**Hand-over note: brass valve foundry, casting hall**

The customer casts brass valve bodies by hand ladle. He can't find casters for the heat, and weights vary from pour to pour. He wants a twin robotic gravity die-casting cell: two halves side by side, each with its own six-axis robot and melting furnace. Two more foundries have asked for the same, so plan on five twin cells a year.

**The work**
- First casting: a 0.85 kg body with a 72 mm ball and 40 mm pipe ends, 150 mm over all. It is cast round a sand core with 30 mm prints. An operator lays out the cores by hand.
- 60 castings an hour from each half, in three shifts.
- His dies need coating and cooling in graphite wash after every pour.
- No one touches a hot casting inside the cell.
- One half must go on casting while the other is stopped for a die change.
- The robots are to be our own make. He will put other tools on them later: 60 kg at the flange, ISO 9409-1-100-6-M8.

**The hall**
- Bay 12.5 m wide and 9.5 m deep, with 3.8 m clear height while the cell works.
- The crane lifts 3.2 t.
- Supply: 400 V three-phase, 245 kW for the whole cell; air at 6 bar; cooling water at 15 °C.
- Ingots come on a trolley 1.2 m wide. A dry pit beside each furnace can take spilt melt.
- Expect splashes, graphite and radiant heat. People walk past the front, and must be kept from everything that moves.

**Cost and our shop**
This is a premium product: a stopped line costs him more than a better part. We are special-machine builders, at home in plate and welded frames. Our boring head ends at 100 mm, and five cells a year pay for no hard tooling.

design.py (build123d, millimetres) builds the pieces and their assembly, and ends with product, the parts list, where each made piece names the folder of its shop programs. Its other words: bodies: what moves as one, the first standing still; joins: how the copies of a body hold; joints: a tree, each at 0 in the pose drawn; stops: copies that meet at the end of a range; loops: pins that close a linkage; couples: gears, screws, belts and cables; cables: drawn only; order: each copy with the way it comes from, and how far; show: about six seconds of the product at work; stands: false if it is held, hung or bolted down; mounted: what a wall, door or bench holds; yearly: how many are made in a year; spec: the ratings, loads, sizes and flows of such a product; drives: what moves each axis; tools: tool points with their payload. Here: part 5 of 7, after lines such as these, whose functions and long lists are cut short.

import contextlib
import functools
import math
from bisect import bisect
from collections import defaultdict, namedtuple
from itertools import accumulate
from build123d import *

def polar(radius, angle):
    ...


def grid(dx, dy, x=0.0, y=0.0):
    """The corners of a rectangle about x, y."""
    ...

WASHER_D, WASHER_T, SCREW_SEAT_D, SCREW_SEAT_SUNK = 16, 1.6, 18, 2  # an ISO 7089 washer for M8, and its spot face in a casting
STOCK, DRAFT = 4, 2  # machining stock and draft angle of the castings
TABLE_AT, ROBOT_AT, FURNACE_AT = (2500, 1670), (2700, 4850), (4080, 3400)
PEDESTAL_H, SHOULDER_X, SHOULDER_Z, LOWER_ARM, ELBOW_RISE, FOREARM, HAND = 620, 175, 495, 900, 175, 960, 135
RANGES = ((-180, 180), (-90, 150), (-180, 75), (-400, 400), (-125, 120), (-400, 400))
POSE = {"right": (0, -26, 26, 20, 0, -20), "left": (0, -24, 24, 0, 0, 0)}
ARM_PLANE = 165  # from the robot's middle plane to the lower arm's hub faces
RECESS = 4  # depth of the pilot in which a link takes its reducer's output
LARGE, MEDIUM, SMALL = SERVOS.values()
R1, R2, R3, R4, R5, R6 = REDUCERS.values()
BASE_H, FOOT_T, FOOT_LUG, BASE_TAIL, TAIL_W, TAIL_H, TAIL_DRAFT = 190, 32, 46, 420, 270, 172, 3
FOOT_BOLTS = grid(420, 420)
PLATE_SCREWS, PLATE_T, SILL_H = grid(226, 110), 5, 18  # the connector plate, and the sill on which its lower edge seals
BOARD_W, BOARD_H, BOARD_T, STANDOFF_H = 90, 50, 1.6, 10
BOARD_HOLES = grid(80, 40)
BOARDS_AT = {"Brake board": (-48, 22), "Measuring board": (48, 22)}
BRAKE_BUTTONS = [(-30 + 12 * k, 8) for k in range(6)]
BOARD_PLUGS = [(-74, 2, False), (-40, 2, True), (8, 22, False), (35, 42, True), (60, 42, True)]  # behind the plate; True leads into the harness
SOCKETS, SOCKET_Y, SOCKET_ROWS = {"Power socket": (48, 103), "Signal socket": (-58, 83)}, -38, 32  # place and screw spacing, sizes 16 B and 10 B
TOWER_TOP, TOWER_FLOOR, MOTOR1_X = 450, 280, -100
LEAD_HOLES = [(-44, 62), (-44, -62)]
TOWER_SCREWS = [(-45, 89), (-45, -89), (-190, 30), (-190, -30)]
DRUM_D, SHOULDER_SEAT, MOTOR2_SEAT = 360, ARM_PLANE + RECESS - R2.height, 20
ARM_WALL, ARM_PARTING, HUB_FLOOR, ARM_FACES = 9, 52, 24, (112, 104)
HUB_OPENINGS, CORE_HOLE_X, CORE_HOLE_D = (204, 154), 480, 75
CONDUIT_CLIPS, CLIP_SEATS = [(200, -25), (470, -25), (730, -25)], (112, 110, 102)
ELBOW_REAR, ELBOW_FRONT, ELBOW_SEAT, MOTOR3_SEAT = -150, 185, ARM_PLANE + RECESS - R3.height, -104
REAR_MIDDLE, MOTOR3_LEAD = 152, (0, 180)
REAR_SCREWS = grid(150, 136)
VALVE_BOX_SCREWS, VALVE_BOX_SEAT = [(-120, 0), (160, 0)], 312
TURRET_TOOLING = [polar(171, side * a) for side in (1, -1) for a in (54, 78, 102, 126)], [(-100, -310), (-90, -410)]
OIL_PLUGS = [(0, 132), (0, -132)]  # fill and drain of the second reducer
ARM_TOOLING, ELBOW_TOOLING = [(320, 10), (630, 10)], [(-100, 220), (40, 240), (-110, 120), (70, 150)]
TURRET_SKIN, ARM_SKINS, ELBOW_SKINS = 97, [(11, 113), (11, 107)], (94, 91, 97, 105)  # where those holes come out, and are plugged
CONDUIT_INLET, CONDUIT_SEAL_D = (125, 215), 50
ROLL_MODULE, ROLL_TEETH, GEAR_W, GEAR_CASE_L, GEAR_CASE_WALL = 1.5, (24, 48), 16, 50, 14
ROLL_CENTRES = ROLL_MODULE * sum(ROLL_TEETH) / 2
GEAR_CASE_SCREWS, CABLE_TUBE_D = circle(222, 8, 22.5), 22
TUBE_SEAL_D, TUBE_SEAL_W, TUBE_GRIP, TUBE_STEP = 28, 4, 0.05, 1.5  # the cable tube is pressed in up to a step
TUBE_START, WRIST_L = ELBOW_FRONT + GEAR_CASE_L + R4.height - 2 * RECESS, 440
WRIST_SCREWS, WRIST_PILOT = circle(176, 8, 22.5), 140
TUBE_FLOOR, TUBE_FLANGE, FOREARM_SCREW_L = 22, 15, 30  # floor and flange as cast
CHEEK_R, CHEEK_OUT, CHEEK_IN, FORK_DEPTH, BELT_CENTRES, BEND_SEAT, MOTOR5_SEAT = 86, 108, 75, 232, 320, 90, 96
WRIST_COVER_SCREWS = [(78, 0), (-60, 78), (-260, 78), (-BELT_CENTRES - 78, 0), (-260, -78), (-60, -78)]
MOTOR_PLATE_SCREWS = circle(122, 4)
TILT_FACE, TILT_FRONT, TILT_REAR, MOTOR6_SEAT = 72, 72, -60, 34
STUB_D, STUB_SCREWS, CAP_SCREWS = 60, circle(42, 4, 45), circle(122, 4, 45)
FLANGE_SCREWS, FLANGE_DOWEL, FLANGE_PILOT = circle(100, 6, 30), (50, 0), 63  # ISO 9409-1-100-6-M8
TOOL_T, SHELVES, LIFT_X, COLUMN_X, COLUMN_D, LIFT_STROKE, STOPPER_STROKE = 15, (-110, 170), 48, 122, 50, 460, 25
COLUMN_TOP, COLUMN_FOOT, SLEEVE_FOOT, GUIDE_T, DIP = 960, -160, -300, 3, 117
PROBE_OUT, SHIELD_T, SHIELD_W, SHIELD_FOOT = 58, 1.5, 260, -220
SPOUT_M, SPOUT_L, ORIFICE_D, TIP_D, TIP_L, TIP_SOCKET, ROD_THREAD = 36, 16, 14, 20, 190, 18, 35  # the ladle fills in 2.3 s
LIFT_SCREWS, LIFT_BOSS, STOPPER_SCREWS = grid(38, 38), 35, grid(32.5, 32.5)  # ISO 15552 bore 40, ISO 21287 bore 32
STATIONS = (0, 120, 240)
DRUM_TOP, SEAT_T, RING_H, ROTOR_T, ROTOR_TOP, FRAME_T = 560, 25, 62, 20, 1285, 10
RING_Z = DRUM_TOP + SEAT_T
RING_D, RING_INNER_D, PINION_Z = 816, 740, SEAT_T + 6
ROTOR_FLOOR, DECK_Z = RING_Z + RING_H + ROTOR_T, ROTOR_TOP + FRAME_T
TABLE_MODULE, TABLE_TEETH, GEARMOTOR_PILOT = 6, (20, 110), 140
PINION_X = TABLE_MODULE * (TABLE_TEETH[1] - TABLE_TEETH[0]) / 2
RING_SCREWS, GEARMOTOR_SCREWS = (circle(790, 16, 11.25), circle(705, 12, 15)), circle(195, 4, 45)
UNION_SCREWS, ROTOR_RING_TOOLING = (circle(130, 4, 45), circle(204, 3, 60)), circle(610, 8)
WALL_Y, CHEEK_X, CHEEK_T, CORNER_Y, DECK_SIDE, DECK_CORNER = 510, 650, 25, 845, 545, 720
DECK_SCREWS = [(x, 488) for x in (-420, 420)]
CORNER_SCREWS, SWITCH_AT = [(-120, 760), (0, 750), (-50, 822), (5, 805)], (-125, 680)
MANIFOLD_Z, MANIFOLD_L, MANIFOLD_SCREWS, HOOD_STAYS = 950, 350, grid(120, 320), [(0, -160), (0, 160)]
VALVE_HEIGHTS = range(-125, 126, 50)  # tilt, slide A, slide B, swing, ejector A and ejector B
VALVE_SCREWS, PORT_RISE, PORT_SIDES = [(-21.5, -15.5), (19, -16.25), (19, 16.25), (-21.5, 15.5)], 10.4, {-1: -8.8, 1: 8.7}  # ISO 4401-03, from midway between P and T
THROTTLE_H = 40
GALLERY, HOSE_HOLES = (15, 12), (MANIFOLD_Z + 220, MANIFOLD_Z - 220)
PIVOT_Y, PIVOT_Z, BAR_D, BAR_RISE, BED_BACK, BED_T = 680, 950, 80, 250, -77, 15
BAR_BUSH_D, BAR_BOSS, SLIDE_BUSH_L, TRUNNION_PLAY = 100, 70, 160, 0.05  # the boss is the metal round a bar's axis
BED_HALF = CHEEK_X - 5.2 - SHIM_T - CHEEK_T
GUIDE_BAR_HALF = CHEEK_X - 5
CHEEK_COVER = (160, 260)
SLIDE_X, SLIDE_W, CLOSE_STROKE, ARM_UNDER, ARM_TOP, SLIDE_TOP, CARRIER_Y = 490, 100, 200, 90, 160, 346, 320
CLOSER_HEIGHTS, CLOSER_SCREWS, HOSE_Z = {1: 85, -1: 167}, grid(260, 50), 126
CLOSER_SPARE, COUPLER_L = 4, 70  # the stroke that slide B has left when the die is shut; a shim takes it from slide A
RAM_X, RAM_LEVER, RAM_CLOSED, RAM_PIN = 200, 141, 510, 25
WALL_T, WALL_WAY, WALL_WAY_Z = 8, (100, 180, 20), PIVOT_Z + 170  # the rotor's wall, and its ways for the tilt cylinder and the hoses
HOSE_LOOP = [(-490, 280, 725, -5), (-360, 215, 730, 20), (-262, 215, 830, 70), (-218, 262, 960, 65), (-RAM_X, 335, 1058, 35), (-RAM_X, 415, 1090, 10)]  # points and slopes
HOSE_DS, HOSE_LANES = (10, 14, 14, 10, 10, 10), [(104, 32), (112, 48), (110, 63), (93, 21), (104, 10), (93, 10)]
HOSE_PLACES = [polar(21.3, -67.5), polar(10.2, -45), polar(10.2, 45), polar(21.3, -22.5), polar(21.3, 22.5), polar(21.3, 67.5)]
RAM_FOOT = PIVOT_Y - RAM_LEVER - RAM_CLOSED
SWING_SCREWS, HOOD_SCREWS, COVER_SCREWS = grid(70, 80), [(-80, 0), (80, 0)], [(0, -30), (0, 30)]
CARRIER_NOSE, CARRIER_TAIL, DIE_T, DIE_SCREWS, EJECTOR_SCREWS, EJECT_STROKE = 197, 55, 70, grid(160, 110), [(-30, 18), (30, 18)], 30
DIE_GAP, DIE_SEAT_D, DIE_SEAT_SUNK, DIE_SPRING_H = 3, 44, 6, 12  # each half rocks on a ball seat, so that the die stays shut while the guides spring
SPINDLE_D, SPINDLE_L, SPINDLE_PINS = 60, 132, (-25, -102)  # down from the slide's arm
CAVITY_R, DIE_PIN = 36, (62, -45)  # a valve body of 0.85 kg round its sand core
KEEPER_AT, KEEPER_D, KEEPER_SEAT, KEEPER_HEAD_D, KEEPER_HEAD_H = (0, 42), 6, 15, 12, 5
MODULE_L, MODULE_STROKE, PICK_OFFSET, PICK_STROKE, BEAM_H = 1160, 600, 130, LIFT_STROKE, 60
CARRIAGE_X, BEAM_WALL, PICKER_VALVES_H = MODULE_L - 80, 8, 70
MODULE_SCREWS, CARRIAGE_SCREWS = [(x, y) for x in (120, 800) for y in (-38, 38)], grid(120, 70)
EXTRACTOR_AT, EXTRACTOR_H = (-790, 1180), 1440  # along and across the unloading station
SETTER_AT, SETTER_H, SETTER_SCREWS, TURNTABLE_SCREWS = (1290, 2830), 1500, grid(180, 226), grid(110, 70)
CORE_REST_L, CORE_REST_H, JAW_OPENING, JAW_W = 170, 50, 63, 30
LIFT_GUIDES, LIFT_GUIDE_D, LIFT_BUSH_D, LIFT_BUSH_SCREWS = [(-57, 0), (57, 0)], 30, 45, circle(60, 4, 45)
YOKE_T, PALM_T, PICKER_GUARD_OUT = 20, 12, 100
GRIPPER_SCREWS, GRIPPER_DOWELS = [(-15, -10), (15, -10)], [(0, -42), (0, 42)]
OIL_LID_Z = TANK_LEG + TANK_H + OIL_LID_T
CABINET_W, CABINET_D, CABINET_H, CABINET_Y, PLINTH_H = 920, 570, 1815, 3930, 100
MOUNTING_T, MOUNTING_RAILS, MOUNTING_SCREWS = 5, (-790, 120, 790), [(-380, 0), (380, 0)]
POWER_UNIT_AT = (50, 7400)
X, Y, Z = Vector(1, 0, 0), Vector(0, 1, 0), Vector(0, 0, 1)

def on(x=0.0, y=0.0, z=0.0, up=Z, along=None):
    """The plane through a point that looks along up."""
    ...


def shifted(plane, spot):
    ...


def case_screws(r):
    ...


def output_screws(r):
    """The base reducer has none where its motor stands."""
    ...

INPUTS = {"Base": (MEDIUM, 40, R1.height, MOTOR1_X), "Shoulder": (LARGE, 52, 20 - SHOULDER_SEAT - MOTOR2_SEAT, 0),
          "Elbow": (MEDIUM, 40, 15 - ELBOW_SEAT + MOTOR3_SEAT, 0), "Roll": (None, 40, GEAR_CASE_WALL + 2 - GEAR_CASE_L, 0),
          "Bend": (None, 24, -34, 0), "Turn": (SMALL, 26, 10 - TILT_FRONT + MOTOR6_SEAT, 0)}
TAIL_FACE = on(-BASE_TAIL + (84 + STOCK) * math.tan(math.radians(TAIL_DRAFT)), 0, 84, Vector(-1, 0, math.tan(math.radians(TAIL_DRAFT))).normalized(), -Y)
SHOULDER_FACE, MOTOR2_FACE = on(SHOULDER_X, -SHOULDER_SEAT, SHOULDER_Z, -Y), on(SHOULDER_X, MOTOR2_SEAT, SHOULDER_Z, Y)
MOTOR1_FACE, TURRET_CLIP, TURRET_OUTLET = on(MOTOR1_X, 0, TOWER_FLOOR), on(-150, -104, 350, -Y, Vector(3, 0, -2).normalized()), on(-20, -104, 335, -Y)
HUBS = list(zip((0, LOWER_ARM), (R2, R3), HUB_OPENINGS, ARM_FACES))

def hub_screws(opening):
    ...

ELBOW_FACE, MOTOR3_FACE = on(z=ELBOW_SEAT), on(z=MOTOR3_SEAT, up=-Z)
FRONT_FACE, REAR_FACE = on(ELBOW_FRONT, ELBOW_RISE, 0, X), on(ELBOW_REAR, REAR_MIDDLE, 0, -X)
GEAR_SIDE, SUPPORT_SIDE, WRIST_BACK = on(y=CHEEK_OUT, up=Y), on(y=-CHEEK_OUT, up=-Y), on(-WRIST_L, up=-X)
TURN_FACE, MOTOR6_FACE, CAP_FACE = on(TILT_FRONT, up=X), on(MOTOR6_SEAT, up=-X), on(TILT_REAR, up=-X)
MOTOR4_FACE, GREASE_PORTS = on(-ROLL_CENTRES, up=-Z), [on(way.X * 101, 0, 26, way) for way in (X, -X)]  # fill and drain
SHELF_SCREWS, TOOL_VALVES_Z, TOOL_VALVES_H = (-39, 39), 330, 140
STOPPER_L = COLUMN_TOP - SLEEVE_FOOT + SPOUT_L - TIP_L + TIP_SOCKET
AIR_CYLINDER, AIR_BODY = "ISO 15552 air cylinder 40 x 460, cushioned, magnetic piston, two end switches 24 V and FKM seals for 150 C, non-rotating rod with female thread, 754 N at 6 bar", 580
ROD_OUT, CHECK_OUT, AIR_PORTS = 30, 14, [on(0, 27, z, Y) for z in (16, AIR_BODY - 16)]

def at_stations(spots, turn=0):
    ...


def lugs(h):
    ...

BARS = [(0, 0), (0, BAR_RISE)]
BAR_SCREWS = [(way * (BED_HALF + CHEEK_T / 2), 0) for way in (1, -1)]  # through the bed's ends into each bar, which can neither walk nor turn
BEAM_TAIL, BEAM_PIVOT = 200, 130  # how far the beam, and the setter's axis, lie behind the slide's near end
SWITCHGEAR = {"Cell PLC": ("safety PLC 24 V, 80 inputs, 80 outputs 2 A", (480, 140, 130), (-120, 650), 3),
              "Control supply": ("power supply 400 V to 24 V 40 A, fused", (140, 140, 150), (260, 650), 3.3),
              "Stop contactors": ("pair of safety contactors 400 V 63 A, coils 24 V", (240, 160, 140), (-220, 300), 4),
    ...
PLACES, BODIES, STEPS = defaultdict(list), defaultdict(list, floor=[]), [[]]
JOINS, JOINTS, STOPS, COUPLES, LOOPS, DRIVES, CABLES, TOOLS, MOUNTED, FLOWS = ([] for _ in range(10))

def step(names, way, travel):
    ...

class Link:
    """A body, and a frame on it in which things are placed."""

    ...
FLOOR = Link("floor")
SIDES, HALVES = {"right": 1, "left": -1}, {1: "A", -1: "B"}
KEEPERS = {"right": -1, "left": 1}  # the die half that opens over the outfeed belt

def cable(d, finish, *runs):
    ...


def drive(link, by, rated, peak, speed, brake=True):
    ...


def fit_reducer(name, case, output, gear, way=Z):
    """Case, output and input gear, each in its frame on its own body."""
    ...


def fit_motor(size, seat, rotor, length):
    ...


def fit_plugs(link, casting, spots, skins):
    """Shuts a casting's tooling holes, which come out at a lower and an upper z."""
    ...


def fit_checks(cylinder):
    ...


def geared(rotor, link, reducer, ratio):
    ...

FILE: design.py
def build_robot(side):
    sign, pose = SIDES[side], POSE[side]
    ground = FLOOR.at(Pos(sign * ROBOT_AT[0], ROBOT_AT[1]) * Rot(0, 0, 90 - 90 * sign))
    base = ground.at(Pos(0, 0, PEDESTAL_H))
    links = [base]
    for k, (offset, axis) in enumerate((((0, 0, 0), Z), ((SHOULDER_X, 0, SHOULDER_Z), Y), ((0, 0, LOWER_ARM), Y),
                                        ((0, 0, ELBOW_RISE), X), ((FOREARM, 0, 0), Y), ((HAND, 0, 0), X))):
        bearing = Pos(*(axis * (BASE_H, -SHOULDER_SEAT, -ELBOW_SEAT, TUBE_START, 0, -50)[k]))
        link = links[-1].at(Pos(*offset) * bearing).joint(f"{side} axis {k + 1}", "hinge", axis, [end - pose[k] for end in RANGES[k]])
        links.append(link.at(bearing.inverse() * Rot(*(axis * pose[k]))))
    _, turret, lower, upper, forearm, tilt, hand = links
    arm, elbow, wrist = lower.at(on(y=-ARM_PLANE, up=-Y, along=Z)), upper.at(on(up=-Y)), forearm.at(Pos(FOREARM))
    spinning = lambda link, place, word: link.at(place).joint(f"{side} {word}", "hinge", Z)

    foot = ground.anchor("Pedestal foot", Pos(-40))
    tube = ground.put("Pedestal tube", Pos(0, 0, 20), weld=foot)
    for angle in (45, 135, 225, 315):
        ground.put("Pedestal gusset", Rot(0, 0, angle) * on(228.5, 6, 20, -Y).location, Z, 700, weld=[foot, tube])
    ground.put("Pedestal top", Pos(0, 0, PEDESTAL_H - 25), weld=tube)

    with base.aside(f"{side} base"):
        base.put("Robot base")
        rotor = spinning(turret, on(MOTOR1_X, 0, BASE_H), "rotor 1")
        reducer = fit_reducer("Base", base.at(on(z=BASE_H)), turret.at(on(z=BASE_H)), rotor)
        base.screws(on(z=BASE_H + R1.thick), case_screws(R1), R1.screw, 50)
        tower = turret.put("Turret")
        turret.screws(on(z=BASE_H - R1.sunk, up=-Z), output_screws(R1), R1.out_screw, 110)
    base.screws(on(z=FOOT_T), FOOT_BOLTS, 16, 55)
    motor = fit_motor("Medium", turret.at(on(MOTOR1_X, 0, TOWER_FLOOR, -Z)), rotor, 25)
    JOINS.append([motor[1], reducer[2], "press"])
    geared(rotor, turret, reducer, R1.ratio)
    drive(turret, motor, 1500, 3700, 175)
    cover = turret.put("Tower cover", on(z=TOWER_TOP))
    step([turret.copy("Cable bush", Pos(*spot, TOWER_TOP + 3), press=cover) for spot in LEAD_HOLES], turret.way(), 30)
    turret.screws(on(z=TOWER_TOP + 3), TOWER_SCREWS, 5, 10)
    turret.put("Conduit holder", TURRET_CLIP, travel=30)
    turret.put("Grommet 32", TURRET_OUTLET.offset(-3.8), travel=30, press=tower)
    fit_plugs(turret.at(on(up=Y)), tower, TURRET_TOOLING[1], [(-TURRET_SKIN, TURRET_SKIN)] * 2)
    tail = base.at(TAIL_FACE)
    with tail.aside(f"{side} connector plate", travel=150):
        lid = tail.put("Connector plate")
        step([tail.copy("Button cap", shifted(on(*BOARDS_AT["Brake board"], PLATE_T), spot), press=lid) for spot in BRAKE_BUTTONS], tail.way(), 20)
        for socket, (x, span) in SOCKETS.items():
            tail.put(socket, on(x, SOCKET_Y, PLATE_T))
            tail.screws(on(x, SOCKET_Y, PLATE_T + 4), grid(span, SOCKET_ROWS), 4, 8)
        for board, (x, y) in BOARDS_AT.items():
            step([tail.copy("Board standoff", shifted(on(x, y, 0, -Z), spot)) for spot in BOARD_HOLES], tail.way(-Z), 30)
            tail.put(board, on(x, y, -STANDOFF_H - BOARD_T) if board == "Brake board" else on(x, y, -STANDOFF_H, -Z), -Z)
            tail.screws(on(x, y, -STANDOFF_H - BOARD_T, -Z), BOARD_HOLES, 3, 6)
    tail.screws(on(z=PLATE_T), PLATE_SCREWS, 6, 12)

    rotor = spinning(turret, SHOULDER_FACE, "rotor 2")
    reducer = fit_reducer("Shoulder", turret.at(SHOULDER_FACE), arm.at(on(z=RECESS - R2.height)), rotor)
    turret.screws(SHOULDER_FACE.offset(R2.thick), case_screws(R2), R2.screw, 50)
    motor = fit_motor("Large", turret.at(SHOULDER_FACE.offset(-SHOULDER_SEAT - MOTOR2_SEAT)), rotor, 35)
    JOINS.append([motor[1], reducer[2], "press"])
    geared(rotor, lower, reducer, R2.ratio)
    drive(lower, motor, 3680, 9000, 175)
    step([turret.copy("Oil plug", shifted(MOTOR2_FACE.offset(STOCK), spot)) for spot in OIL_PLUGS], turret.way(Y), 30)
    with arm.aside(f"{side} lower arm", travel=300):
        casting = arm.put("Lower arm")
        arm.put("Core plug", on(CORE_HOLE_X, 0, 12, -Z), travel=40, press=casting)
        fit_plugs(arm, casting, ARM_TOOLING, ARM_SKINS)

    with elbow.aside(f"{side} elbow", -Z, 400):
        casting = elbow.put("Elbow housing")
        elbow.put("Grommet 20", on(*MOTOR3_LEAD, -101.5, -Z), travel=30, press=casting)
        elbow.put("Conduit seal", on(*CONDUIT_INLET, 116), travel=60, press=casting)
        fit_plugs(elbow, casting, ELBOW_TOOLING, [(-z, z) for z in ELBOW_SKINS])
        rotor = spinning(elbow, ELBOW_FACE, "rotor 3")
        reducer = fit_reducer("Elbow", elbow.at(ELBOW_FACE), arm.at(on(LOWER_ARM, 0, RECESS - R3.height)), rotor)
        elbow.screws(ELBOW_FACE.offset(R3.thick), case_screws(R3), R3.screw, 40)
        motor = fit_motor("Medium", elbow.at(on(z=MOTOR3_SEAT)), rotor, 30)
    JOINS.append([motor[1], reducer[2], "press"])
    geared(rotor, upper, reducer, R3.ratio)
    drive(upper, motor, R3.torque, 4000, 175)
    for (x, r, opening, face), cover in zip(HUBS, ("Shoulder hub cover", "Elbow hub cover")):
        arm.screws(on(x, 0, HUB_FLOOR), output_screws(r), r.out_screw, 40)
        arm.put(cover, on(x, 0, face))
        arm.screws(on(x, 0, face + 3), hub_screws(opening), 5, 10)
    for spot, seat in zip(CONDUIT_CLIPS, CLIP_SEATS):
        arm.put("Conduit holder", on(*spot, seat), travel=30)

    case = elbow.at(FRONT_FACE.offset(-RECESS))
    half_tooth = Rot(0, 0, 180 / ROLL_TEETH[1])
    rotor, sleeve = spinning(case, on(-ROLL_CENTRES), "rotor 4"), spinning(case, Pos(0, 0, GEAR_CASE_L) * half_tooth, "roll wheel")
    with case.aside(f"{side} gear case", travel=300):
        chamber = case.put("Gear case")
        tube = case.put("Cable tube", press=chamber)
        motor = fit_motor("Small", case.at(on(-ROLL_CENTRES)), rotor, 20)
        pinion = rotor.put("Roll pinion", on(z=GEAR_CASE_WALL + 2), press=motor[1])
    case.screws(on(z=15), GEAR_CASE_SCREWS, 6, 20)
    for port in GREASE_PORTS:
        case.put("Oil plug", port, travel=30)
    with case.aside(f"{side} roll reducer", travel=200):
        reducer = fit_reducer("Roll", case.at(on(z=GEAR_CASE_L)), forearm.at(on(TUBE_START + RECESS - R4.height, up=X)), sleeve)
        wheel = sleeve.put("Roll wheel", on(z=INPUTS["Roll"][2]), -Z, press=reducer[2])
        sleeve.put("Tube seal", on(z=R4.height - 2 - TUBE_SEAL_W), travel=30, press=reducer[2])
    case.screws(on(z=GEAR_CASE_L + R4.thick), case_screws(R4), R4.screw, 30)
    case.put("Grommet 19", on(z=GEAR_CASE_L + R4.height), travel=30, press=tube)  # grips the wrist's cable, which twists over the forearm's length
    geared(sleeve, forearm, reducer, R4.ratio)
    COUPLES.append({"follows": rotor.name, "drive": sleeve.name, "ratio": -ROLL_TEETH[1] / ROLL_TEETH[0], "between": [pinion, wheel]})
    drive(forearm, motor, 200, 500, 250)
    cover = elbow.put("Elbow cover", REAR_FACE)
    step([elbow.copy("Cover sleeve", shifted(REAR_FACE, spot), press=cover) for spot in REAR_SCREWS], elbow.way(-X), 120)
    elbow.screws(REAR_FACE.offset(8), REAR_SCREWS, 6, 20)
    elbow.put("Valve box", on(y=VALVE_BOX_SEAT, up=Y))
    elbow.screws(on(y=VALVE_BOX_SEAT + 5, up=Y), VALVE_BOX_SCREWS, 8, 16)
    forearm.put("Forearm", on(TUBE_START, up=X))
    seat = on(TUBE_START + TUBE_FLOOR - SCREW_SEAT_SUNK, up=X)
    step([forearm.copy("Forearm screw", shifted(seat, spot)) for spot in output_screws(R4)], forearm.way(X), 300)
    wrist.put("Centring ring", on(-WRIST_L - 6, up=X))

    with wrist.aside(f"{side} wrist", X):
        housing = wrist.put("Wrist housing")
        wrist.put("Support seal", SUPPORT_SIDE.offset(-29), press=housing)
        with tilt.aside(f"{side} tilt housing", X, 400):
            tilt.put("Tilt housing")
            rotor = spinning(tilt, TURN_FACE, "rotor 6")
            reducer = fit_reducer("Turn", tilt.at(TURN_FACE), hand.at(on(TILT_FRONT - HAND, up=X)), rotor)
            tilt.screws(TURN_FACE.offset(R6.thick), case_screws(R6), R6.screw, 20)
            motor = fit_motor("Small", tilt.at(on(MOTOR6_SEAT, up=X)), rotor, 16)
            tilt.put("Motor cap", CAP_FACE)
            tilt.screws(CAP_FACE.offset(5), CAP_SCREWS, 4, 12)
        JOINS.append([motor[1], reducer[2], "press"])
        geared(rotor, hand, reducer, R6.ratio)
        drive(hand, motor, 105, 300, 360)
        seat = on(y=BEND_SEAT + R5.thick, up=-Y)
        shaft, rotor = spinning(wrist, seat, "bend pulley"), spinning(wrist, on(-BELT_CENTRES, MOTOR5_SEAT, 0, Y, -X), "rotor 5")
        reducer = fit_reducer("Bend", wrist.at(seat), tilt.at(seat), shaft, -Z)
        wrist.screws(on(y=BEND_SEAT + R5.thick, up=Y), case_screws(R5), R5.screw, 25)
        tilt.screws(on(y=BEND_SEAT + R5.thick + R5.sunk, up=Y), output_screws(R5), R5.out_screw, 50)
        with rotor.aside(f"{side} bend motor", travel=300):
            wrist.put("Motor plate", on(-BELT_CENTRES, MOTOR5_SEAT, 0, Y))
            motor = fit_motor("Small", Link(wrist.name, rotor.place), rotor, 16)
        wrist.screws(on(-BELT_CENTRES, MOTOR5_SEAT + 6, 0, Y), MOTOR_PLATE_SCREWS, 5, 16)
        hubs = [rotor.at(on(z=CHEEK_OUT + 4 - MOTOR5_SEAT)), shaft.at(on(z=-10, up=-Z))]
        with wrist.aside(f"{side} bend belt", Y, 100):  # both pulleys are laid in the belt, and slid on their shafts together
            pulleys = step([hub.copy("Bend pulley") for hub in hubs], wrist.way(Y), 100)
            belt = wrist.copy("Bend belt", on(-BELT_CENTRES / 2, CHEEK_OUT + 10.5, 0, Y))
            STEPS[-1].append({"put": [belt], "in_place": "wound"})
        for hub in hubs:  # the key reaches them between the belt's two runs
            hub.put("Pulley screw", on(-SMALL.shaft / 2 - 10, 0, 14, -X), travel=30)
        geared(shaft, tilt, reducer, R5.ratio)
        COUPLES.append({"follows": rotor.name, "drive": shaft.name, "between": pulleys, "belt": belt})
        drive(tilt, motor, 200, 500, 250)
        seat = SUPPORT_SIDE.offset(-20)
        rings = step([wrist.copy("Support bearing outer", seat, press=housing), tilt.copy("Support bearing inner", seat)], wrist.way(-Y), 60)
        stub = tilt.put("Stub shaft", on(y=RECESS - TILT_FACE, up=-Y), press=rings[1])
        tilt.screws(on(y=RECESS - TILT_FACE - 38, up=-Y), STUB_SCREWS, 6, 50)
        tilt.put("Grommet 24", on(y=RECESS - TILT_FACE - 38, up=-Y), travel=30, press=stub)
        for face in (GEAR_SIDE, SUPPORT_SIDE):
            wrist.put("Wrist cover", face)
            wrist.screws(face.offset(7), WRIST_COVER_SCREWS, 5, 16)
    for spot in WRIST_SCREWS:  # each comes in from the side, along the tube
        back = wrist.at(WRIST_BACK)
        STEPS[-1].append({"put": [back.copy("Forearm screw", Pos(*spot, TUBE_FLANGE - SCREW_SEAT_SUNK))], "path": [back.way(Z * 40), back.way(Vector(*spot) * 2)]})
    flange = on(TILT_FRONT + R6.height - RECESS - HAND, up=X)
    face = hand.put("Tool flange", flange)
    hand.screws(flange.offset(12), output_screws(R6), R6.out_screw, 20)
    hand.put("Flange dowel", shifted(on(-12, up=X), FLANGE_DOWEL), press=face)
    TOOLS.append({"on": face, "at": hand.point(0, 0, 0), "payload_kg": 60})
    column = build_ladle(side, hand)

    # Harness: power and signal from the sockets through the hollow first reducer, then by the conduit to the elbow and wrist
    black, hose = "black rubber", "#d8cfc8 plastic"
    for y, (x, _) in zip((1, -1), SOCKETS.values()):
        cable(18, black, tail.via((x, SOCKET_Y, 24), (x, SOCKET_Y, -40)), base.via((-200, -30 * y, 50), (-60, -12 * y, 60), (0, -12 * y, 140)),
              turret.via((0, -12 * y, 250), (0, -14 * y, 290), (-8, -34 * y, 335), (-14, -48 * y, 370)))
        cable(22, black, tail.via((x, SOCKET_Y - 40, 66), (x, SOCKET_Y - 120, 58)), ground.via((-400, -x, 400), (-385, -x, 150), (-440, -x, 45), (-560, -x, 12)))  # to the controller
    air_hose(side, 1, tail.via((x - 26, SOCKET_Y - 21, 66), (x - 26, SOCKET_Y - 120, 58)), ground.via((-400, 26 - x, 400), (-385, 26 - x, 150), (-440, 30 - x, 40), (-500, 60 - x, 8)),
             floor=[(2050, 4700), (1700, 3700)])
    cable(12, "#e0521f rubber", turret.via((-20, -55, 375), (-44, -62, 425), (-44, -62, 460), (-46, -54, 580), (-75, -25, 630), (MOTOR1_X, 0, 580), (MOTOR1_X, 0, TOWER_FLOOR + MEDIUM.length + 8)))
    cable(12, "#e0521f rubber", turret.via((-20, 55, 375), (-44, 62, 425), (-44, 62, 465), (-36, 110, 525), (30, 250, 510), (125, 325, SHOULDER_Z), (SHOULDER_X, 295, SHOULDER_Z), (SHOULDER_X, MOTOR2_SEAT + LARGE.length + 8, SHOULDER_Z)))
    for x, y, inward in BOARD_PLUGS:
        cable(4, black, tail.via((x, y, -18), (x, y - 2, -38)), base.via((-290, -x / 2, 70), (-200, 30, 52)) if inward else tail.via((x / 4 - 54, -28, -35), (x / 8 - 60, -34, 24)))
    clip = turret.at(TURRET_CLIP)
    cable(20, black, turret.via((-20, -60, 335), (-20, -95, 335), (-22, -120, 337), (-60, -150, 385), (-150, -140, 440), (-250, -140, 455)), clip.via((-130, 0, 36), (-90, 0, 36)))
    cable(42, black, clip.via((-90, 0, 36), (-20, 0, 36), (20, 0, 36)), turret.via((-40, -235, 235), (110, -315, 250)), arm.via((-60, -20, 152), (100, -25, 149)),
          *(arm.via((x - 20, y, seat + 36), (x + 20, y, seat + 36)) for (x, y), seat in zip(CONDUIT_CLIPS, CLIP_SEATS)),
          elbow.via((64, -86, 322), (11, 60, 405), (58, 212, 372), (115, 228, 220), *((*CONDUIT_INLET, z) for z in (150, 120, 80))))  # its bow follows the elbow's whole range
    cable(12, black, elbow.via((125, 215, 78), (95, 205, 30), (10, 160, 0), (-25, 130, 0), (0, ELBOW_RISE - ROLL_CENTRES, 0), (ELBOW_FRONT - RECESS - SMALL.length - 8, ELBOW_RISE - ROLL_CENTRES, 0)))
    cable(12, black, elbow.via((120, 222, 78), (80, 225, 10), (14, 190, -40), *((*MOTOR3_LEAD, z) for z in (-75, -100, -125)), (0, 150, -280), (0, 70, -385), (0, 5, -375), (0, 0, MOTOR3_SEAT - MEDIUM.length - 8)))
    cable(14, black, elbow.via((125, 208, 78), (115, 190, 25), (145, ELBOW_RISE + 1, 0), *((ELBOW_FRONT + x, ELBOW_RISE, 0) for x in (-15, 15, 60))), forearm.via((TUBE_START + 10, 0, 0), (TUBE_START + 60, 0, 0)), wrist.via((-450, -10, 0), (-385, -35, 0)))
    cable(8, black, wrist.via((-385, -35, 0), (-362, -70, 0), (-340, -100, 0), (-BELT_CENTRES, -85, 0), (-BELT_CENTRES, MOTOR5_SEAT - SMALL.length - 8, 0)))
    cable(8, black, wrist.via((-385, -35, 8), (-350, -75, 28), (-310, -115, 30), (-200, -124, 30), (-50, -126, 10)),
          tilt.via((-10, -126, 0), (0, -110, 0), (0, -92, 0), (0, -70, 0), (-12, -48, 0), (-50, -44, 0), (-115, -42, 0), (-146, -20, 0), (-142, -2, 0), (MOTOR6_SEAT - SMALL.length - 8, 0, 0)))
    # The lead of valves, end switches and probe, and the air hose, from the conduit by the valve box to the tool; the hose chain takes both on to the column's head
    cable(12, black, elbow.via((132, 222, 200), (124, 290, 190), (94, 334, 165), (90, 338, 121)))
    cable(12, hose, elbow.via((104, 215, 140), (0, 200, 138), (-140, 60, 132), (-260, -50, 70), (-345, 110, -20), (-310, 290, -110), (-170, 342, -175), (-70, 338, -165), (-50, 338, -121)))
    # Every line on the tool wears a glass-fibre fire sleeve
    for way, port in zip((-1, 1), AIR_PORTS):
        y, z = port.origin.Y + CHECK_OUT, SHELVES[0] + port.origin.Z
        cable(8, black, hand.via((-30, 28, TOOL_VALVES_Z + 10 * way), (-20, 66, TOOL_VALVES_Z + 10 * way), (30, 72, TOOL_VALVES_Z + 30 * way), (LIFT_X, y + 6, z - 55 * way), (LIFT_X, y, z - 16 * way)))
    cable(4, black, column.via(*((COLUMN_X + x, 0, COLUMN_TOP + z) for x, z in ((24, 60), (36, 72), (42, 95), (PROBE_OUT - 3, 92), (PROBE_OUT, 62)))))
    # Hose and lead hang in one loop, which lets axes 4 and 6 turn half a turn each way; with the ladle fitted, the controller keeps them within that, and axis 5 within 70 each way
    for d, y, z in ((16, 0, -25), (12, -18, 25)):
        cable(d, hose, upper.via((150, y - 40, 350), (260, y - 70, 340), (390, y - 150, 200)), forearm.via((470, y - 165, -170), (640, y - 180, -340), (850, y - 200, -250)),
              hand.via((-150, y - 175, 10), (-140, y - 90, 255 + z), (-80, 0, TOOL_VALVES_Z + z)))
    cable(26, "black plastic", hand.via((-40, 0, TOOL_VALVES_Z + TOOL_VALVES_H / 2), (-85, 0, 520), (-95, 0, 800)), column.via((-95, 0, 1050), (-45, 0, 1135), (20, 0, 1080), (76, 0, COLUMN_TOP + 50), (COLUMN_X - 24, 0, COLUMN_TOP + 42)))


def build_ladle(side, hand):
    face = on(up=X)
    hand.put("Tool plate", face)
    hand.screws(face.offset(TOOL_T - 5), FLANGE_SCREWS, 8, 25)
    fit_box(hand, "Tool valves", on(z=TOOL_VALVES_Z, up=-X), TOOL_VALVES_H, 16)
    column = hand.at(Pos(COLUMN_X)).joint(f"{side} ladle lift", "slide", Z, (-LIFT_STROKE, 0)).at(Pos(-COLUMN_X))
    stopper = column.at(Pos(COLUMN_X)).joint(f"{side} stopper", "slide", Z, (0, STOPPER_STROKE))
    with hand.aside(f"{side} ladle cylinder", X, 300):
        lower = hand.put("Lower shelf", Pos(0, 0, SHELVES[0] - 20))
        lift = step([hand.copy("Air cylinder body", Pos(LIFT_X, 0, SHELVES[0])), column.copy("Air cylinder rod", Pos(LIFT_X, 0, COLUMN_TOP - AIR_BODY - ROD_OUT))], hand.way(), 100)
        hand.screws(on(LIFT_X, 0, SHELVES[0] - 20, -Z), LIFT_SCREWS, 6, 30)
        fit_checks(hand.at(Pos(LIFT_X, 0, SHELVES[0])))
    hand.put("Heat shield", way=-Z, travel=100)
    hand.screws(on(-SHIELD_T, 0, SHELVES[0] - 10, -X), [(y, 0) for y in SHELF_SCREWS], 6, 25)
    upper = hand.put("Upper shelf", Pos(0, 0, SHELVES[1] - 20), X)
    hand.screws(on(0, 0, SHELVES[1] - 10, -X), [(y, 0) for y in SHELF_SCREWS], 6, 25)
    step([hand.copy("Column bush", Pos(COLUMN_X, 0, z), press=seat) for z, seat in zip(SHELVES, (lower, upper))], hand.way(), 40)
    drive(column, lift, 630, 750, 300)
    with column.aside(f"{side} column", travel=750):
        tube = column.put("Ladle column", Pos(COLUMN_X, 0, COLUMN_FOOT))
        column.put("Column head", Pos(0, 0, COLUMN_TOP), weld=tube)
    column.screws(on(LIFT_X, 0, COLUMN_TOP + 12), [(0, 0)], 10, 30)
    head = Pos(0, 0, COLUMN_TOP + 12)
    cylinder = step([column.at(Pos(COLUMN_X)).copy("Stopper cylinder body", head), stopper.copy("Stopper cylinder rod", head)], hand.way(), 100)
    column.screws(on(COLUMN_X, 0, COLUMN_TOP + 72), STOPPER_SCREWS, 5, 70)
    drive(stopper, cylinder, 410, 480, 100, brake=False)
    stopper.put("Stopper rod", Pos(0, 0, COLUMN_TOP - STOPPER_L), -Z, 1200)
    stopper.put("Stopper nut", Pos(0, 0, SLEEVE_FOOT - SPOUT_L + TIP_L), -Z, 100)
    stopper.put("Stopper tip", Pos(0, 0, SLEEVE_FOOT - SPOUT_L), -Z)
    with column.aside(f"{side} sleeve", -Z, 300):
        column.put("Ladle sleeve", Pos(COLUMN_X, 0, SLEEVE_FOOT))
        column.put("Stopper guide", Pos(COLUMN_X, 0, COLUMN_FOOT - GUIDE_T))
    for way in (Y, -Y):
        column.screws(on(COLUMN_X, way.Y * 32, COLUMN_FOOT + 12, way), [(0, 0)], 6, 16)
    column.put("Ladle spout", Pos(COLUMN_X, 0, SLEEVE_FOOT), -Z)
    column.put("Probe steady", Pos(COLUMN_X + 32, 0, COLUMN_FOOT + 12), X)
    column.put("Level probe", Pos(COLUMN_X + PROBE_OUT, 0, COLUMN_TOP + 12), travel=1200)
    FLOWS.append({"of": "molten brass", "bar": 0.1, "in": column.point(COLUMN_X, 0, SLEEVE_FOOT - SPOUT_L + 2), "out": column.point(COLUMN_X + 17, 0, SLEEVE_FOOT + 60),
                  "open": {stopper.name: STOPPER_STROKE}, "shut": {stopper.name: 0}, "bore": ORIFICE_D - 1})
    return column


def site(side, x, y, angle=0.0):
    """A frame on the floor of the right half, or its counterpart on the left, where y and not x is turned round."""
    sign = SIDES[side]
    return FLOOR.at(Pos(sign * x, y) * Rot(0, 0, angle if sign > 0 else 180 - angle))


def fit_box(link, piece, plane, h, length=10):
    name = link.put(piece, plane, travel=150)
    link.screws(plane.offset(5), lugs(h), 5, length)
    return name


def fit_earth(link, plane):
    """A ring terminal under a screw of its own. Gives the wire's end."""
    link.put("Earth terminal", plane, travel=30)
    link.screws(plane.offset(2), [(0, 0)], 5, 8)
    return link.at(plane).via((50, 0, 14), (20, 0, 4))

def build_carousel(side):
    ground = FLOOR.at(Pos(SIDES[side] * TABLE_AT[0], TABLE_AT[1]))
    table = ground.at(Pos(0, 0, RING_Z + 28)).joint(f"{side} table", "hinge", Z).at(Pos(0, 0, -RING_Z - 28))
    pinion = ground.at(Pos(PINION_X, 0, DRUM_TOP)).joint(f"{side} table pinion", "hinge", Z)
    sides, corners = [table.at(Rot(0, 0, a)) for a in STATIONS], [table.at(Rot(0, 0, a + 60)) for a in STATIONS]
    with ground.aside(f"{side} carousel", travel=1500):
        foot = ground.anchor("Table foot")
        drum = ground.put("Table drum", Pos(0, 0, 20) * Rot(0, 0, 180), weld=foot)
        ground.put("Table seat", Pos(0, 0, DRUM_TOP), weld=drum)
        motor = step([ground.copy("Table gearmotor", Pos(PINION_X, 0, DRUM_TOP)), pinion.copy("Table gearmotor shaft")], ground.way(-Z), 700)
        ground.screws(on(PINION_X, 0, DRUM_TOP - 15, -Z), GEARMOTOR_SCREWS, 12, 35, travel=650)
        gear = pinion.put("Table pinion", Pos(0, 0, PINION_Z), press=motor[1])
        track = on(z=RING_Z - RECESS)
        ring = step([ground.copy("Slewing ring outer", track), table.copy("Slewing ring inner", track)], ground.way(), 200)
        ground.screws(track.offset(46), RING_SCREWS[0], 12, 65)
        with table.aside(f"{side} rotor"):
            floor = table.put("Rotor plate", Pos(0, 0, RING_Z + RING_H))
            table.put("Rotor ring", on(z=RING_Z + RING_H, up=-Z), weld=floor)
            stands = [[s.put("Ram stand", on(RAM_X + x, RAM_FOOT, PIVOT_Z + RAM_LEVER, X), Z, weld=floor) for x in (-30.5, 15.5)] for s in sides]
            cheeks = [[s.put("Rotor cheek", on(x, up=X), Z, 700, weld=floor) for x in (CHEEK_X, -CHEEK_X - CHEEK_T)] for s in sides]
            walls = [s.put("Rotor wall", on(y=WALL_Y, up=-Y), Z, 700, weld=[floor, *pair]) for s, pair in zip(sides, cheeks)]
            walls += [c.put("Corner wall", on(y=CORNER_Y, up=-Y), Z, 700, weld=floor) for c in corners]
            table.put("Rotor frame", Pos(0, 0, ROTOR_TOP), weld=walls)
            for s, pair in zip(sides, cheeks):
                for way, cheek in zip((X, -X), pair):
                    s.put("Trunnion bush", on(way.X * CHEEK_X, PIVOT_Y, PIVOT_Z, -way), travel=60, press=cheek)
            for s, wall in zip(sides, walls):
                STEPS[-1].append({"put": [s.copy("Edge protector", on(-RAM_X, WALL_Y - WALL_T / 2, WALL_WAY_Z, -Y), press=wall)], "in_place": "wound"})
            for c, wall in zip(corners, walls[3:]):
                step([c.copy("Grommet 60", on(0, CORNER_Y, z, Y), press=wall) for z in HOSE_HOLES], c.way(Y), 30)
        table.screws(on(z=ROTOR_FLOOR), RING_SCREWS[1], 12, 45)
        union = step([ground.copy("Union shaft", Pos(0, 0, RING_Z)), table.copy("Union housing", Pos(0, 0, ROTOR_FLOOR))], ground.way(), 800)
        ground.screws(on(z=DRUM_TOP, up=-Z), UNION_SCREWS[0], 10, 40)
        step([table.copy("Union bush", Pos(*spot, ROTOR_FLOOR), press=union[1]) for spot in UNION_SCREWS[1]], table.way(), 40)
        table.screws(on(z=ROTOR_FLOOR + 19), UNION_SCREWS[1], 10, 35)
    COUPLES.append({"follows": pinion.name, "drive": table.name, "ratio": TABLE_TEETH[1] / TABLE_TEETH[0], "between": [gear, ring[1]]})
    drive(table, motor, 3700, 7400, 28)
    for k, (s, pair) in enumerate(zip(sides, stands), 1):
        build_head(f"{side} head {k}", s, pair, KEEPERS[side])
    for s, pair in zip(sides, cheeks):
        step([s.copy("Cheek cover", on(way * (CHEEK_X - 4 + CHEEK_COVER[0] / 2), PIVOT_Y + 5, ROTOR_TOP + 2, -Z, -X), weld=cheek) for way, cheek in zip((1, -1), pair)], s.way(), 50)
    table.put("Deck", Pos(0, 0, DECK_Z))
    table.screws(on(z=DECK_Z + 4), at_stations(DECK_SCREWS), 6, 12)
    for k, corner in enumerate(corners, 1):
        corner.put("Corner plate", Pos(0, 0, DECK_Z))
        corner.screws(on(z=DECK_Z + 20), CORNER_SCREWS, 10, 30)
        fit_box(corner, "Switch box", on(*SWITCH_AT, DECK_Z + 4, along=Y), 130, 16)
        face = on(0, CORNER_Y + 60, MANIFOLD_Z, Y, -X)
        sole = corner.at(Pos(0, CORNER_Y + 30, MANIFOLD_Z - MANIFOLD_L / 2) * Rot(0, 0, 180))
        with corner.aside(f"{side} manifold {k}", Y, 300):
            sole.put("Manifold")
            step([sole.copy("Gallery plug", on(way * GALLERY[0], GALLERY[1], 0, -Z)) for way in (1, -1)], sole.way(-Z), 30)
        corner.screws(face, MANIFOLD_SCREWS, 8, 70)
        for z in VALVE_HEIGHTS:
            station = shifted(face, (0, z))
            corner.put("Throttle plate", station, travel=60)
            corner.put("Oil valve", station.offset(THROTTLE_H))
            corner.screws(station.offset(THROTTLE_H + 41), VALVE_SCREWS, 5, 90)
        step([corner.copy("Hood stay", shifted(face, spot)) for spot in HOOD_STAYS], corner.way(Y), 200)
        corner.put("Corner hood", on(0, CORNER_Y + 202, MANIFOLD_Z + 15, -Y), Y)
        corner.screws(face.offset(142), HOOD_STAYS, 8, 16)
        inlet = HOSE_HOLES[0]
        for way in (1, -1):  # pressure and tank
            cable(16, "black rubber", corner.via(*((way * 10, y, z) for y, z in ((74, 820), (130, 830), (420, 900), (700, inlet - 35), (780, inlet - 12), (CORNER_Y - 6, inlet - 12)))),
                  sole.via((-way * GALLERY[0], GALLERY[1] + 2, MANIFOLD_L + 22), (-way * GALLERY[0], GALLERY[1], MANIFOLD_L)))
        loom = lambda x, z: corner.via((x, 56, z - 240), (x, 140, z - 235), (x, 420, z - 160), (x, 700, z - 10), (x, 780, z), (x, CORNER_Y + 8, z))
        for x, height in zip((17.5, -17.5, 10.5, -10.5, 3.5, -3.5), VALVE_HEIGHTS):
            level, plug = MANIFOLD_Z + height, math.copysign(70, x)
            lane = 0.25 * plug + x
            cable(6, "black rubber", loom(x, inlet + 6), corner.via((lane, 950, inlet), (lane, 1012, inlet - 20), (lane, 1026, inlet - 45), (lane, 1026, level + 30), (lane + 0.1 * plug, 1024, level + 10),
                                                                    (0.7 * plug, 1010, level), (0, 1002, level), (-0.8 * plug, 1010, level)))
        cable(6, "black rubber", loom(0, inlet + 18), corner.via((-10, 866, inlet + 45), (-56, 888, 1260), (-60, 890, DECK_Z), (-60, 890, DECK_Z + 25), (-70, 850, DECK_Z + 56),
                                                                 (-85, 770, DECK_Z + 50), (-85, SWITCH_AT[1] + 40, DECK_Z + 48)))
    sign, lid = SIDES[side], FLOOR.at(Pos(*POWER_UNIT_AT, OIL_LID_Z))
    for x, ends in ((-16, [(-320, 730), (-120, 690), (-100, 480)]), (-52, [(-400, 130), (-290, 215), (-200, 220)])):  # pressure and tank
        cable(30, "black rubber", ground.via((x / 2, -x - 34, RING_Z), (x / 2, -x - 34, 500), (x, 60, 320), (x, 250, 110), (x, 450, 90), (x, 620, 60), (x, 900, 16)),
              FLOOR.via(*((sign * u + x, v + sign * x, 16) for u, v in ((1900, 3500), (1400, 4450), (800, 4700), (250, 5400)))),
              lid.via(*((sign * 120 + (x + 34) * (y < -200), y, z) for y, z in ((-900, 16 - OIL_LID_Z), (-660, 80 - OIL_LID_Z), (-520, -100), *ends))))
    lead(side, 16, "Drive rack", -1, ground.via((PINION_X - 110, 50, 215), (120, 150, 180), (22, 330, 95), (22, 450, 90), (22, 620, 55), (30, 900, 12)), floor=[(1960, 3500)])
    lead(side, 21, "Cell PLC", -0.5, ground.via((25, 0, RING_Z), (25, 10, 420), (8, 270, 135), (8, 450, 116), (40, 640, 80), (70, 900, 14)), floor=[(2000, 3520)])  # 72 x 0.5 mm2


def lead(side, d, unit, lane, *runs, floor=(), direct=False):
    """A cable that goes on along the floor, under the plinth's rear and up through its floor, to a unit of the switchgear; a direct one starts outside the guards."""
    sign, (_, size, (x, z), _), low = SIDES[side], SWITCHGEAR[unit], d / 2 + 3
    middle, back, height = CABINET_W / 2 + 5, CABINET_Y + CABINET_D, PLINTH_H + CABINET_H / 2 + z
    inlet, terminal = middle + 36 * lane, sign * middle - x + min(28, size[0] / 8) * lane
    under_guard = [] if direct else [(1480 + 20 * lane, 4540 + 20 * lane), (inlet + 300, back + 220 + 15 * lane)]
    plan = [*floor, *under_guard, (inlet, back + 120)]
    cable(d, "black rubber", *runs, FLOOR.via(*((sign * u, v, low) for u, v in plan), (sign * inlet, back - 60, 30), (sign * inlet, back - 140, 100),
                                              (sign * inlet, back - 125, 250), (terminal, back - 90, height - 120), (terminal, CABINET_Y + 60 + MOUNTING_T + size[2], height)))


def air_hose(side, lane, *runs, floor):
    """A hose that goes on along the floor and up to the air service unit, behind the core setter."""
    sign, x, y = SIDES[side], SETTER_AT[0] + 35 * (lane - 1), SETTER_AT[1] + 145
    cable(10, "black rubber", *runs, FLOOR.via(*((sign * u, v, 8) for u, v in floor), (sign * x, y + 190, 14), (sign * x, y + 30, 160), (sign * x, y, 500), (sign * x, y, 780)))


def round_table(lane):
    """Floor points from the carousel's unloading side to its rear."""
    return [(TABLE_AT[0] + x, TABLE_AT[1] + y) for x, y in (polar(620 + 25 * lane, a) for a in (-30, 10, 50))] + [(2080 + 30 * lane, 3560)]


def build_head(name, rotor, stands, keeper):
    bed = rotor.at(Pos(CHEEK_X, PIVOT_Y, PIVOT_Z)).joint(f"{name} tilt", "hinge", -X, (0, 90)).at(Pos(-CHEEK_X))
    slides = {way: bed.at(Pos(way * SLIDE_X)).joint(f"{name} slide {word}", "slide", X * -way, (0, CLOSE_STROKE)) for way, word in HALVES.items()}
    barrel = rotor.at(on(RAM_X, RAM_FOOT, PIVOT_Z + RAM_LEVER, along=Y)).joint(f"{name} ram swivel", "hinge", Y)
    rod = barrel.at(Pos(RAM_CLOSED - 80)).joint(f"{name} ram", "slide", X, (0, 2 * RAM_LEVER)).at(Pos(80 - RAM_CLOSED))
    ram = step([barrel.copy("Tilt cylinder"), rod.copy("Tilt rod")], rotor.way(Y), 900)
    rotor.put("Ram pin", on(RAM_X - 30, RAM_FOOT, PIVOT_Z + RAM_LEVER, X), travel=80, press=stands)
    with bed.aside(name, Y):
        back = bed.put("Bed plate", on(y=BED_BACK, up=-Y))
        for x in (BED_HALF, -BED_HALF - CHEEK_T):
            bed.put("Bed end", on(x, up=X), Y, weld=back)
        levers = [bed.put("Tilt lever", on(RAM_X + x, up=X), -Y, weld=back) for x in (-30.5, 15.5)]
        bed.put("Grommet 60", on(-RAM_X, BED_BACK - BED_T, HOSE_Z, -Y), travel=30, press=back)
        for way, slide in slides.items():
            turn = Pos(0, 0, CLOSER_HEIGHTS[way]) * Rot(0, 90 - 90 * way, 0)
            bed.put("Thrust dowel", on(0, BED_BACK - BED_T, CLOSER_HEIGHTS[way], Y), travel=40, press=back)
            inner = slide.at(Pos(-CLOSER_SPARE * (way > 0)) * turn)
            closer = step([bed.copy("Closing cylinder", turn), inner.copy("Closing rod", Pos(-SLIDE_X))], bed.way(Y), 500)
            bed.screws(on(0, BED_BACK - BED_T, CLOSER_HEIGHTS[way], -Y), CLOSER_SCREWS, 10, 30)
            inner.put("Rod coupler", on(-SLIDE_W / 2 - COUPLER_L, up=X), travel=40)
            drive(slide, closer, 20000, 25000, 150)
            if way > 0:
                STOPS.append({"joint": slide.name, "at": CLOSE_STROKE, "between": closer[::-1]})
        for way, slide in slides.items():
            with slide.aside(f"{slide.name} body", Y):
                body_copy = slide.put("Die slide", on(-SLIDE_W / 2, up=X))
                for _, z in BARS:
                    slide.put("Slide bush", on(SLIDE_W / 2, 0, z, X), travel=200, press=body_copy)
                slide.put("Swing bush", Pos(0, CARRIER_Y, ARM_TOP), travel=100, press=body_copy)
        bed.put("Guide bar", on(-GUIDE_BAR_HALF, 0, BAR_RISE, X), travel=1400)
        bed.screws(on(0, BAR_BOSS, BAR_RISE, Y), BAR_SCREWS, 12, 50)
        slides[1].put("Centre shim", on(-SLIDE_W / 2, 0, CLOSER_HEIGHTS[1], -X), Y, 100)
        for way, slide in slides.items():
            slide.screws(on(way * SLIDE_W / 2, 0, CLOSER_HEIGHTS[way], X * way), [(0, 0)], 16, 130)
    step([bed.copy("Bed shim", on(way * (BED_HALF + CHEEK_T), up=X * way)) for way in slides], bed.way(Y), 150)
    bed.put("Tilt spindle", on(-CHEEK_X - CHEEK_T, up=X), travel=1400)
    bed.screws(on(y=BAR_BOSS, up=Y), BAR_SCREWS, 12, 50)
    bed.put("Ram pin", on(RAM_X - 30, -RAM_LEVER, RAM_LEVER, X), travel=80, press=levers)
    LOOPS.append({"between": [rod.name, bed.name], "at": bed.point(RAM_X, -RAM_LEVER, RAM_LEVER), "axis": bed.way(X)})
    drive(rod, ram, 10000, 15700, 100)
    for way, slide in slides.items():
        if way < 0:
            slide.put("Cover spacer", Pos(0, 0, SLIDE_TOP))
        slide.put("Inner head cover" if way > 0 else "Outer head cover", Pos(-way * SLIDE_X), travel=500)
        slide.screws(on(z=SLIDE_TOP + (2 if way > 0 else 8)), COVER_SCREWS, 8, 16)
    for way, slide in slides.items():
        pad = slide.at(Pos(0, CARRIER_Y, ARM_TOP))
        swing = pad.joint(slide.name.replace("slide", "swing"), "hinge", Z * -way, (0, 90))
        with pad.aside(f"{swing.name} drive", travel=300):
            actuator = step([pad.copy("Swing actuator"), swing.copy("Swing shaft")], pad.way(), 300)
            spindle = swing.put("Swing spindle", way=-Z, travel=100)
            swing.put("Spindle pin", on(0, -27.5, SPINDLE_PINS[0], Y), travel=80, press=spindle)
        pad.screws(on(z=15), SWING_SCREWS, 8, 30)
        pad.put("Actuator hood", on(z=132, up=-Z), Z)
        pad.screws(on(z=132), HOOD_SCREWS, 6, 12)
        drive(swing, actuator, 200, 260, 45)
        carrier = swing.at(on(way * CARRIER_TAIL, 0, -ARM_TOP, X * -way, Y * -way))
        ejector, nose = carrier.joint(slide.name.replace("slide", "ejector"), "slide", Z, (0, EJECT_STROKE)), CARRIER_TAIL + CARRIER_NOSE
        with swing.aside(f"{swing.name} carrier", -Z, 150):
            block_copy = carrier.put("Die carrier", Pos(0, 28))
            carrier.put("Die plate", Pos(0, 0, nose), weld=block_copy)
            carrier.put("Die seat", Pos(0, 0, nose + 20 - DIE_SEAT_SUNK), travel=30)
            face = carrier.at(Pos(0, 0, nose + 20 + DIE_GAP + DIE_T))
            with face.aside(f"{swing.name} die", travel=300):
                die = face.put("Keeper die half" if way == keeper else "Die half", Pos(0, 0, -DIE_T))
                face.put("Die pin", Pos(*DIE_PIN), travel=40)
                if way == keeper:
                    face.put("Keeper pin", Pos(*KEEPER_AT, -DIE_T), -Z, 80, press=die)
            step([carrier.copy("Die spacer", on(*spot, nose, -Z)) for spot in DIE_SCREWS], carrier.way(-Z), 40)
            carrier.screws(on(z=nose - DIE_SPRING_H, up=-Z), DIE_SCREWS, 12, 55)
            cylinder = step([carrier.copy("Ejector cylinder"), ejector.copy("Ejector rod")], carrier.way(-Z), 100)
            carrier.screws(on(z=-15, up=-Z, along=-X), EJECTOR_SCREWS, 8, 30)
            ejector.put("Ejector pin", Pos(0, 0, 10), travel=400)
        swing.put("Carrier pin", on(0, -50, SPINDLE_PINS[1], Y), travel=150, press=block_copy)
        drive(ejector, cylinder, 4800, 6400, 100)
        # Beyond the bed plate, the four hoses to a slide and the two to its ejector are drawn as one
        across = [(-120, 88, 100), (100, 88, 20)] if way > 0 else [(-RAM_X, 92, 40)]
        cable(20, "black rubber", bed.via((-RAM_X, -35, HOSE_Z), (-RAM_X, 10, HOSE_Z - 4), (5 - RAM_X, 62, HOSE_Z - 8), *across, (way * 240, 90, -110)),
              slide.via(*((-way * x, y, z) for x, y, z in ((90, 105, -110), (72, 150, -88), (70, 164, -30), (70, 166, 60), (72, 200, 125)))),
              pad.via((-way * 80, -62, -18), (-way * 80, -52, 40), (-way * 80, -30, 70)))
        cable(12, "black rubber", pad.via(*((way * x, y, z) for x, y, z in ((90, -15, 15), (122, -30, -4), (195, -38, -22), (240, 4, -68), (195, 46, -110)))),  # a bow that follows the carrier's swing
              swing.via(*((way * x, y, z) for x, y, z in ((119, 35, -128), (85, 18, -141)))))
    corner = rotor.at(Rot(0, 0, 60))
    for k, (height, d, (out, off), (file, v)) in enumerate(zip(VALVE_HEIGHTS, HOSE_DS, HOSE_LANES, HOSE_PLACES)):
        low, to_slide = HOSE_HOLES[1] - MANIFOLD_Z + v, k in (1, 2)
        if to_slide:  # the thick hoses sweep round the others
            drop = [(out - 10, 0.4 * off + 28, height - 10), (out, off, height - 45), (out, off, low + 55), (out - 16, off, low + 14),
                    ((out + file) / 2, off - 2, low), (file + 14, off - 18, low), (file, -16, low), (file, -55, low), (file, -130, low + 30)]
        else:  # the thin ones close up over and under them, to pass between the cheeks
            narrow, spread = min(file, 16), low + math.copysign(8, v)
            drop = [(96, 44, height - 6), (out + 1, off + 3, height - 30), *((out, off, z) for z in range(height - 45, round(low) + 24, -25)), (65, 42 - file, low),
                    (file + 4.5, 35 - file, low), (file, 2, low), (file, -16, low), (narrow, -55, spread), (narrow, -130, spread + 30)]
        for way in (1, -1):  # each valve's two work ports
            u, tail = way * file, corner.via(*((way * x, CORNER_Y + y, MANIFOLD_Z + z) for x, y, z in ((80, 46, height), *drop)))
            if k == 0:
                port = 55 if way > 0 else RAM_CLOSED - 114
                run = rotor.via((-440 + u, 255, 1100), (-280, 250 + 12 * way, 1225), (60, RAM_FOOT + port, 1225)) + barrel.via((port, 10, 95), (port, 0, 40))
            else:
                ends = [(5 * way - 186, -44 - 6 * way, HOSE_Z + 2 * v), (-150, -30 - 8 * way, HOSE_Z + math.copysign(20, v))] if to_slide else [(u / 2 - RAM_X, -35, HOSE_Z + v / 2)]
                loop = [(x + u, y - back, z + up) for x, y, z, slope in HOSE_LOOP for up, back in [polar(v, slope)]]  # it pays out as the bed tilts
                run = rotor.via(*loop, (u - RAM_X, WALL_Y - 20, 1095 + v)) + bed.via(*((u - RAM_X, BED_BACK + y, HOSE_Z + v) for y in (-45, -20, 5)), *ends)
            cable(d, "black rubber", tail, run)


def build_picker(name, beam, sign, reach=YOKE_T, turn=0, swings=False):
    """The slide on a beam, with its guided lift on the side away from sign's y; the gripper sits reach under the piston rod, turned by turn.
    Gives the start of its motor's lead, which joins the others over the axis if the beam swings."""
    slide = beam.at(Pos(CARRIAGE_X, 0, BEAM_H + 70)).joint(f"{name} slide", "slide", X, (-MODULE_STROKE, 0)).at(Pos(0, 0, -70) * Rot(0, 0, 90 + 90 * sign))
    top = beam.at(Pos(0, 0, BEAM_H))
    module = step([top.copy("Slide module"), slide.copy("Slide carriage"), top.copy("Slide motor")], beam.way(), 300)
    top.screws(on(z=10), MODULE_SCREWS, 8, 20)
    drive(slide, module, 1300, 3900, 500)
    seat = slide.at(Pos(0, PICK_OFFSET, 102))
    rod = seat.joint(f"{name} lift", "slide", -Z, (0, PICK_STROKE))
    palm = rod.at(Pos(0, 0, -ROD_OUT - reach) * Rot(0, 0, turn))
    jaw = palm.at(Pos(0, 40, -40)).joint(f"{name} jaw", "slide", -Y, (0, 25)).at(Pos(0, -40, 40))
    with slide.aside(f"{name} picker"):
        base = slide.put("Picker plate", Pos(0, 0, 90))
        seat.put("Picker guard", on(0, PICKER_GUARD_OUT, 344, -Y), Z, weld=base)
        lift = [seat.copy("Air cylinder body", on(z=AIR_BODY, up=-Z)), rod.copy("Air cylinder rod", on(z=AIR_BODY, up=-Z))]
        STEPS[-1].append({"put": lift, "path": [seat.way(Z * 40), seat.way(Y * -300)]})
        seat.screws(on(z=-12, up=-Z), LIFT_SCREWS, 6, 25)
        fit_checks(seat.at(on(z=AIR_BODY, up=-Z)))
        fit_box(slide, "Picker valves", on(z=102), PICKER_VALVES_H, 16)
        for spot in LIFT_GUIDES:
            seat.put("Lift bush", Pos(*spot, -12), -Z, 150)
            seat.screws(on(*spot, -22, -Z), LIFT_BUSH_SCREWS, 6, 20)
        step([rod.copy("Lift guide", Pos(*spot, -ROD_OUT)) for spot in LIFT_GUIDES], rod.way(-Z), 650)
        under = on(z=-ROD_OUT - YOKE_T, up=-Z)
        with rod.aside(f"{name} yoke", -Z, 100):
            holder = rod.put("Lift yoke", Pos(under.origin))
            if reach > YOKE_T:
                stalk = palm.put("Setter stalk", Pos(0, 0, PALM_T), -Z, 100, weld=holder)
                holder = palm.put("Setter palm", way=-Z, travel=100, weld=stalk)
            step([palm.copy("Gripper dowel", Pos(*spot, -8), press=holder) for spot in GRIPPER_DOWELS], rod.way(-Z), 30)
        rod.screws(under, LIFT_GUIDES, 10, 40)
        rod.screws(under.offset(-11), [(0, 0)], 10, 25, travel=reach + 40)
        gripper = step([palm.copy("Gripper body"), jaw.copy("Gripper jaw")], rod.way(-Z), 100)
        palm.screws(on(z=-50, up=-Z, along=-X), GRIPPER_SCREWS, 6, 60)
    slide.screws(on(z=102), CARRIAGE_SCREWS, 8, 25)
    drive(rod, lift, 630, 750, 400)
    drive(jaw, gripper, 400, 400, 100, brake=False)
    TOOLS.append({"on": gripper[0], "at": rod.point(0, 0, -130 - reach), "payload_kg": 5})
    # Air and the lead of valves and end switches in one sleeve, and a twin hose each to cylinder and gripper
    if swings:
        plug, tail, inlet = top.via((-158, 25 * sign, 180)), top.via((-150, 25 * sign, 215)), top.via((-125, 55 * sign, 150), (-50, 80 * sign, 65))
    else:
        plug, tail, inlet = top.via((-165, 35 * sign, 215), (-260, 60 * sign, 200)), top.via((-310, 70 * sign, 40)), top.via((-150, 85 * sign, 35))
    cable(14, "black rubber", tail, inlet, top.via((200, 75 * sign, 35), (480, 80 * sign, 45), (600, 105 * sign, 200), (800, 80 * sign, 330)), slide.via((0, -30, 260), (0, -18, 152)))
    for way, port in zip((1, -1), AIR_PORTS):
        y, z = -port.origin.Y - CHECK_OUT, AIR_BODY - port.origin.Z
        cable(10, "black rubber", slide.via((8 * way, 18, 152), (8 * way, 24, 245 + 45 * way)), seat.via((0, y - 16, z - 85 * way), (0, y, z - 16 * way)))
    spiral = [(sign * (135 + u), v, 100 - 3 * k) for k in range(37) for u, v in [polar(28, 60 * k - 90)]]  # 1.1 m of spiral hose follow the gripper down
    cable(8, "black rubber", slide.via((sign * 25, 20, 140), (sign * 70, 45, 185)), seat.via(*spiral),
          rod.via((sign * 120, 0, -ROD_OUT - reach - 10), (sign * (55 if turn else 25), 0, -ROD_OUT - reach - 25)))
    return top.via((-160, 25 * sign, 150)) + plug + tail


BEAM_PLACE = on(-BEAM_TAIL, 0, BEAM_H / 2, X)


def build_extractor(side):
    sign, station = SIDES[side], site(side, *TABLE_AT, 60)
    post = station.at(Pos(EXTRACTOR_AT[0], -sign * EXTRACTOR_AT[1]) * Rot(0, 0, -40 * sign))
    beam = station.at(Pos(CLOSE_STROKE - JAW_W / 2 - 1 - CARRIAGE_X, -sign * (PIVOT_Y + CARRIER_Y - PICK_OFFSET), EXTRACTOR_H + 20))  # the jaws come to 1 mm off the keeper's face
    with station.aside(f"{side} extractor frame", travel=700, then=Y * -sign * 600):
        foot = post.anchor("Extractor foot")
        column = post.put("Extractor column", Pos(0, 0, 15), weld=foot)
        for way in (Y, -Y):
            post.put("Column apron", on(0, way.Y * 125, 15, way, X * -way.Y), weld=[foot, column])
        post.put("Column cover", on(-145, 0, 1130, X), -X, weld=column)
        bridge = station.put("Extractor bridge", Pos(EXTRACTOR_AT[0], -sign * (EXTRACTOR_AT[1] - 120), EXTRACTOR_H), weld=column)
        beam.put("Slide beam", BEAM_PLACE, Z, weld=bridge)
    start = build_picker(f"{side} extractor", beam, sign)
    drop = lambda out: station.via((-1100 - out, -sign * 840, 1000), (-1000 - out, -sign * 830, 200), (-800, -sign * (760 - out), 14))
    lead(side, 14, "Drive rack", 0.2, start, drop(0), floor=round_table(0))
    lead(side, 8, "Cell PLC", 1.5, start[-1:], drop(16), floor=round_table(-1))
    air_hose(side, 2, start[-1:], drop(32), floor=[*round_table(-2)[:3], (2300, 2900), (1750, 3250)])


def setter_reach(x, y):
    """The swing and slide that bring the setter's gripper over a point of its half of the floor plan."""
    dx, dy = x - SETTER_AT[0], y - SETTER_AT[1]
    along = math.sqrt(dx ** 2 + dy ** 2 - PICK_OFFSET ** 2)
    return 90 - math.degrees(math.atan2(dy, dx) + math.atan2(PICK_OFFSET, along)), along - BEAM_PIVOT - CARRIAGE_X
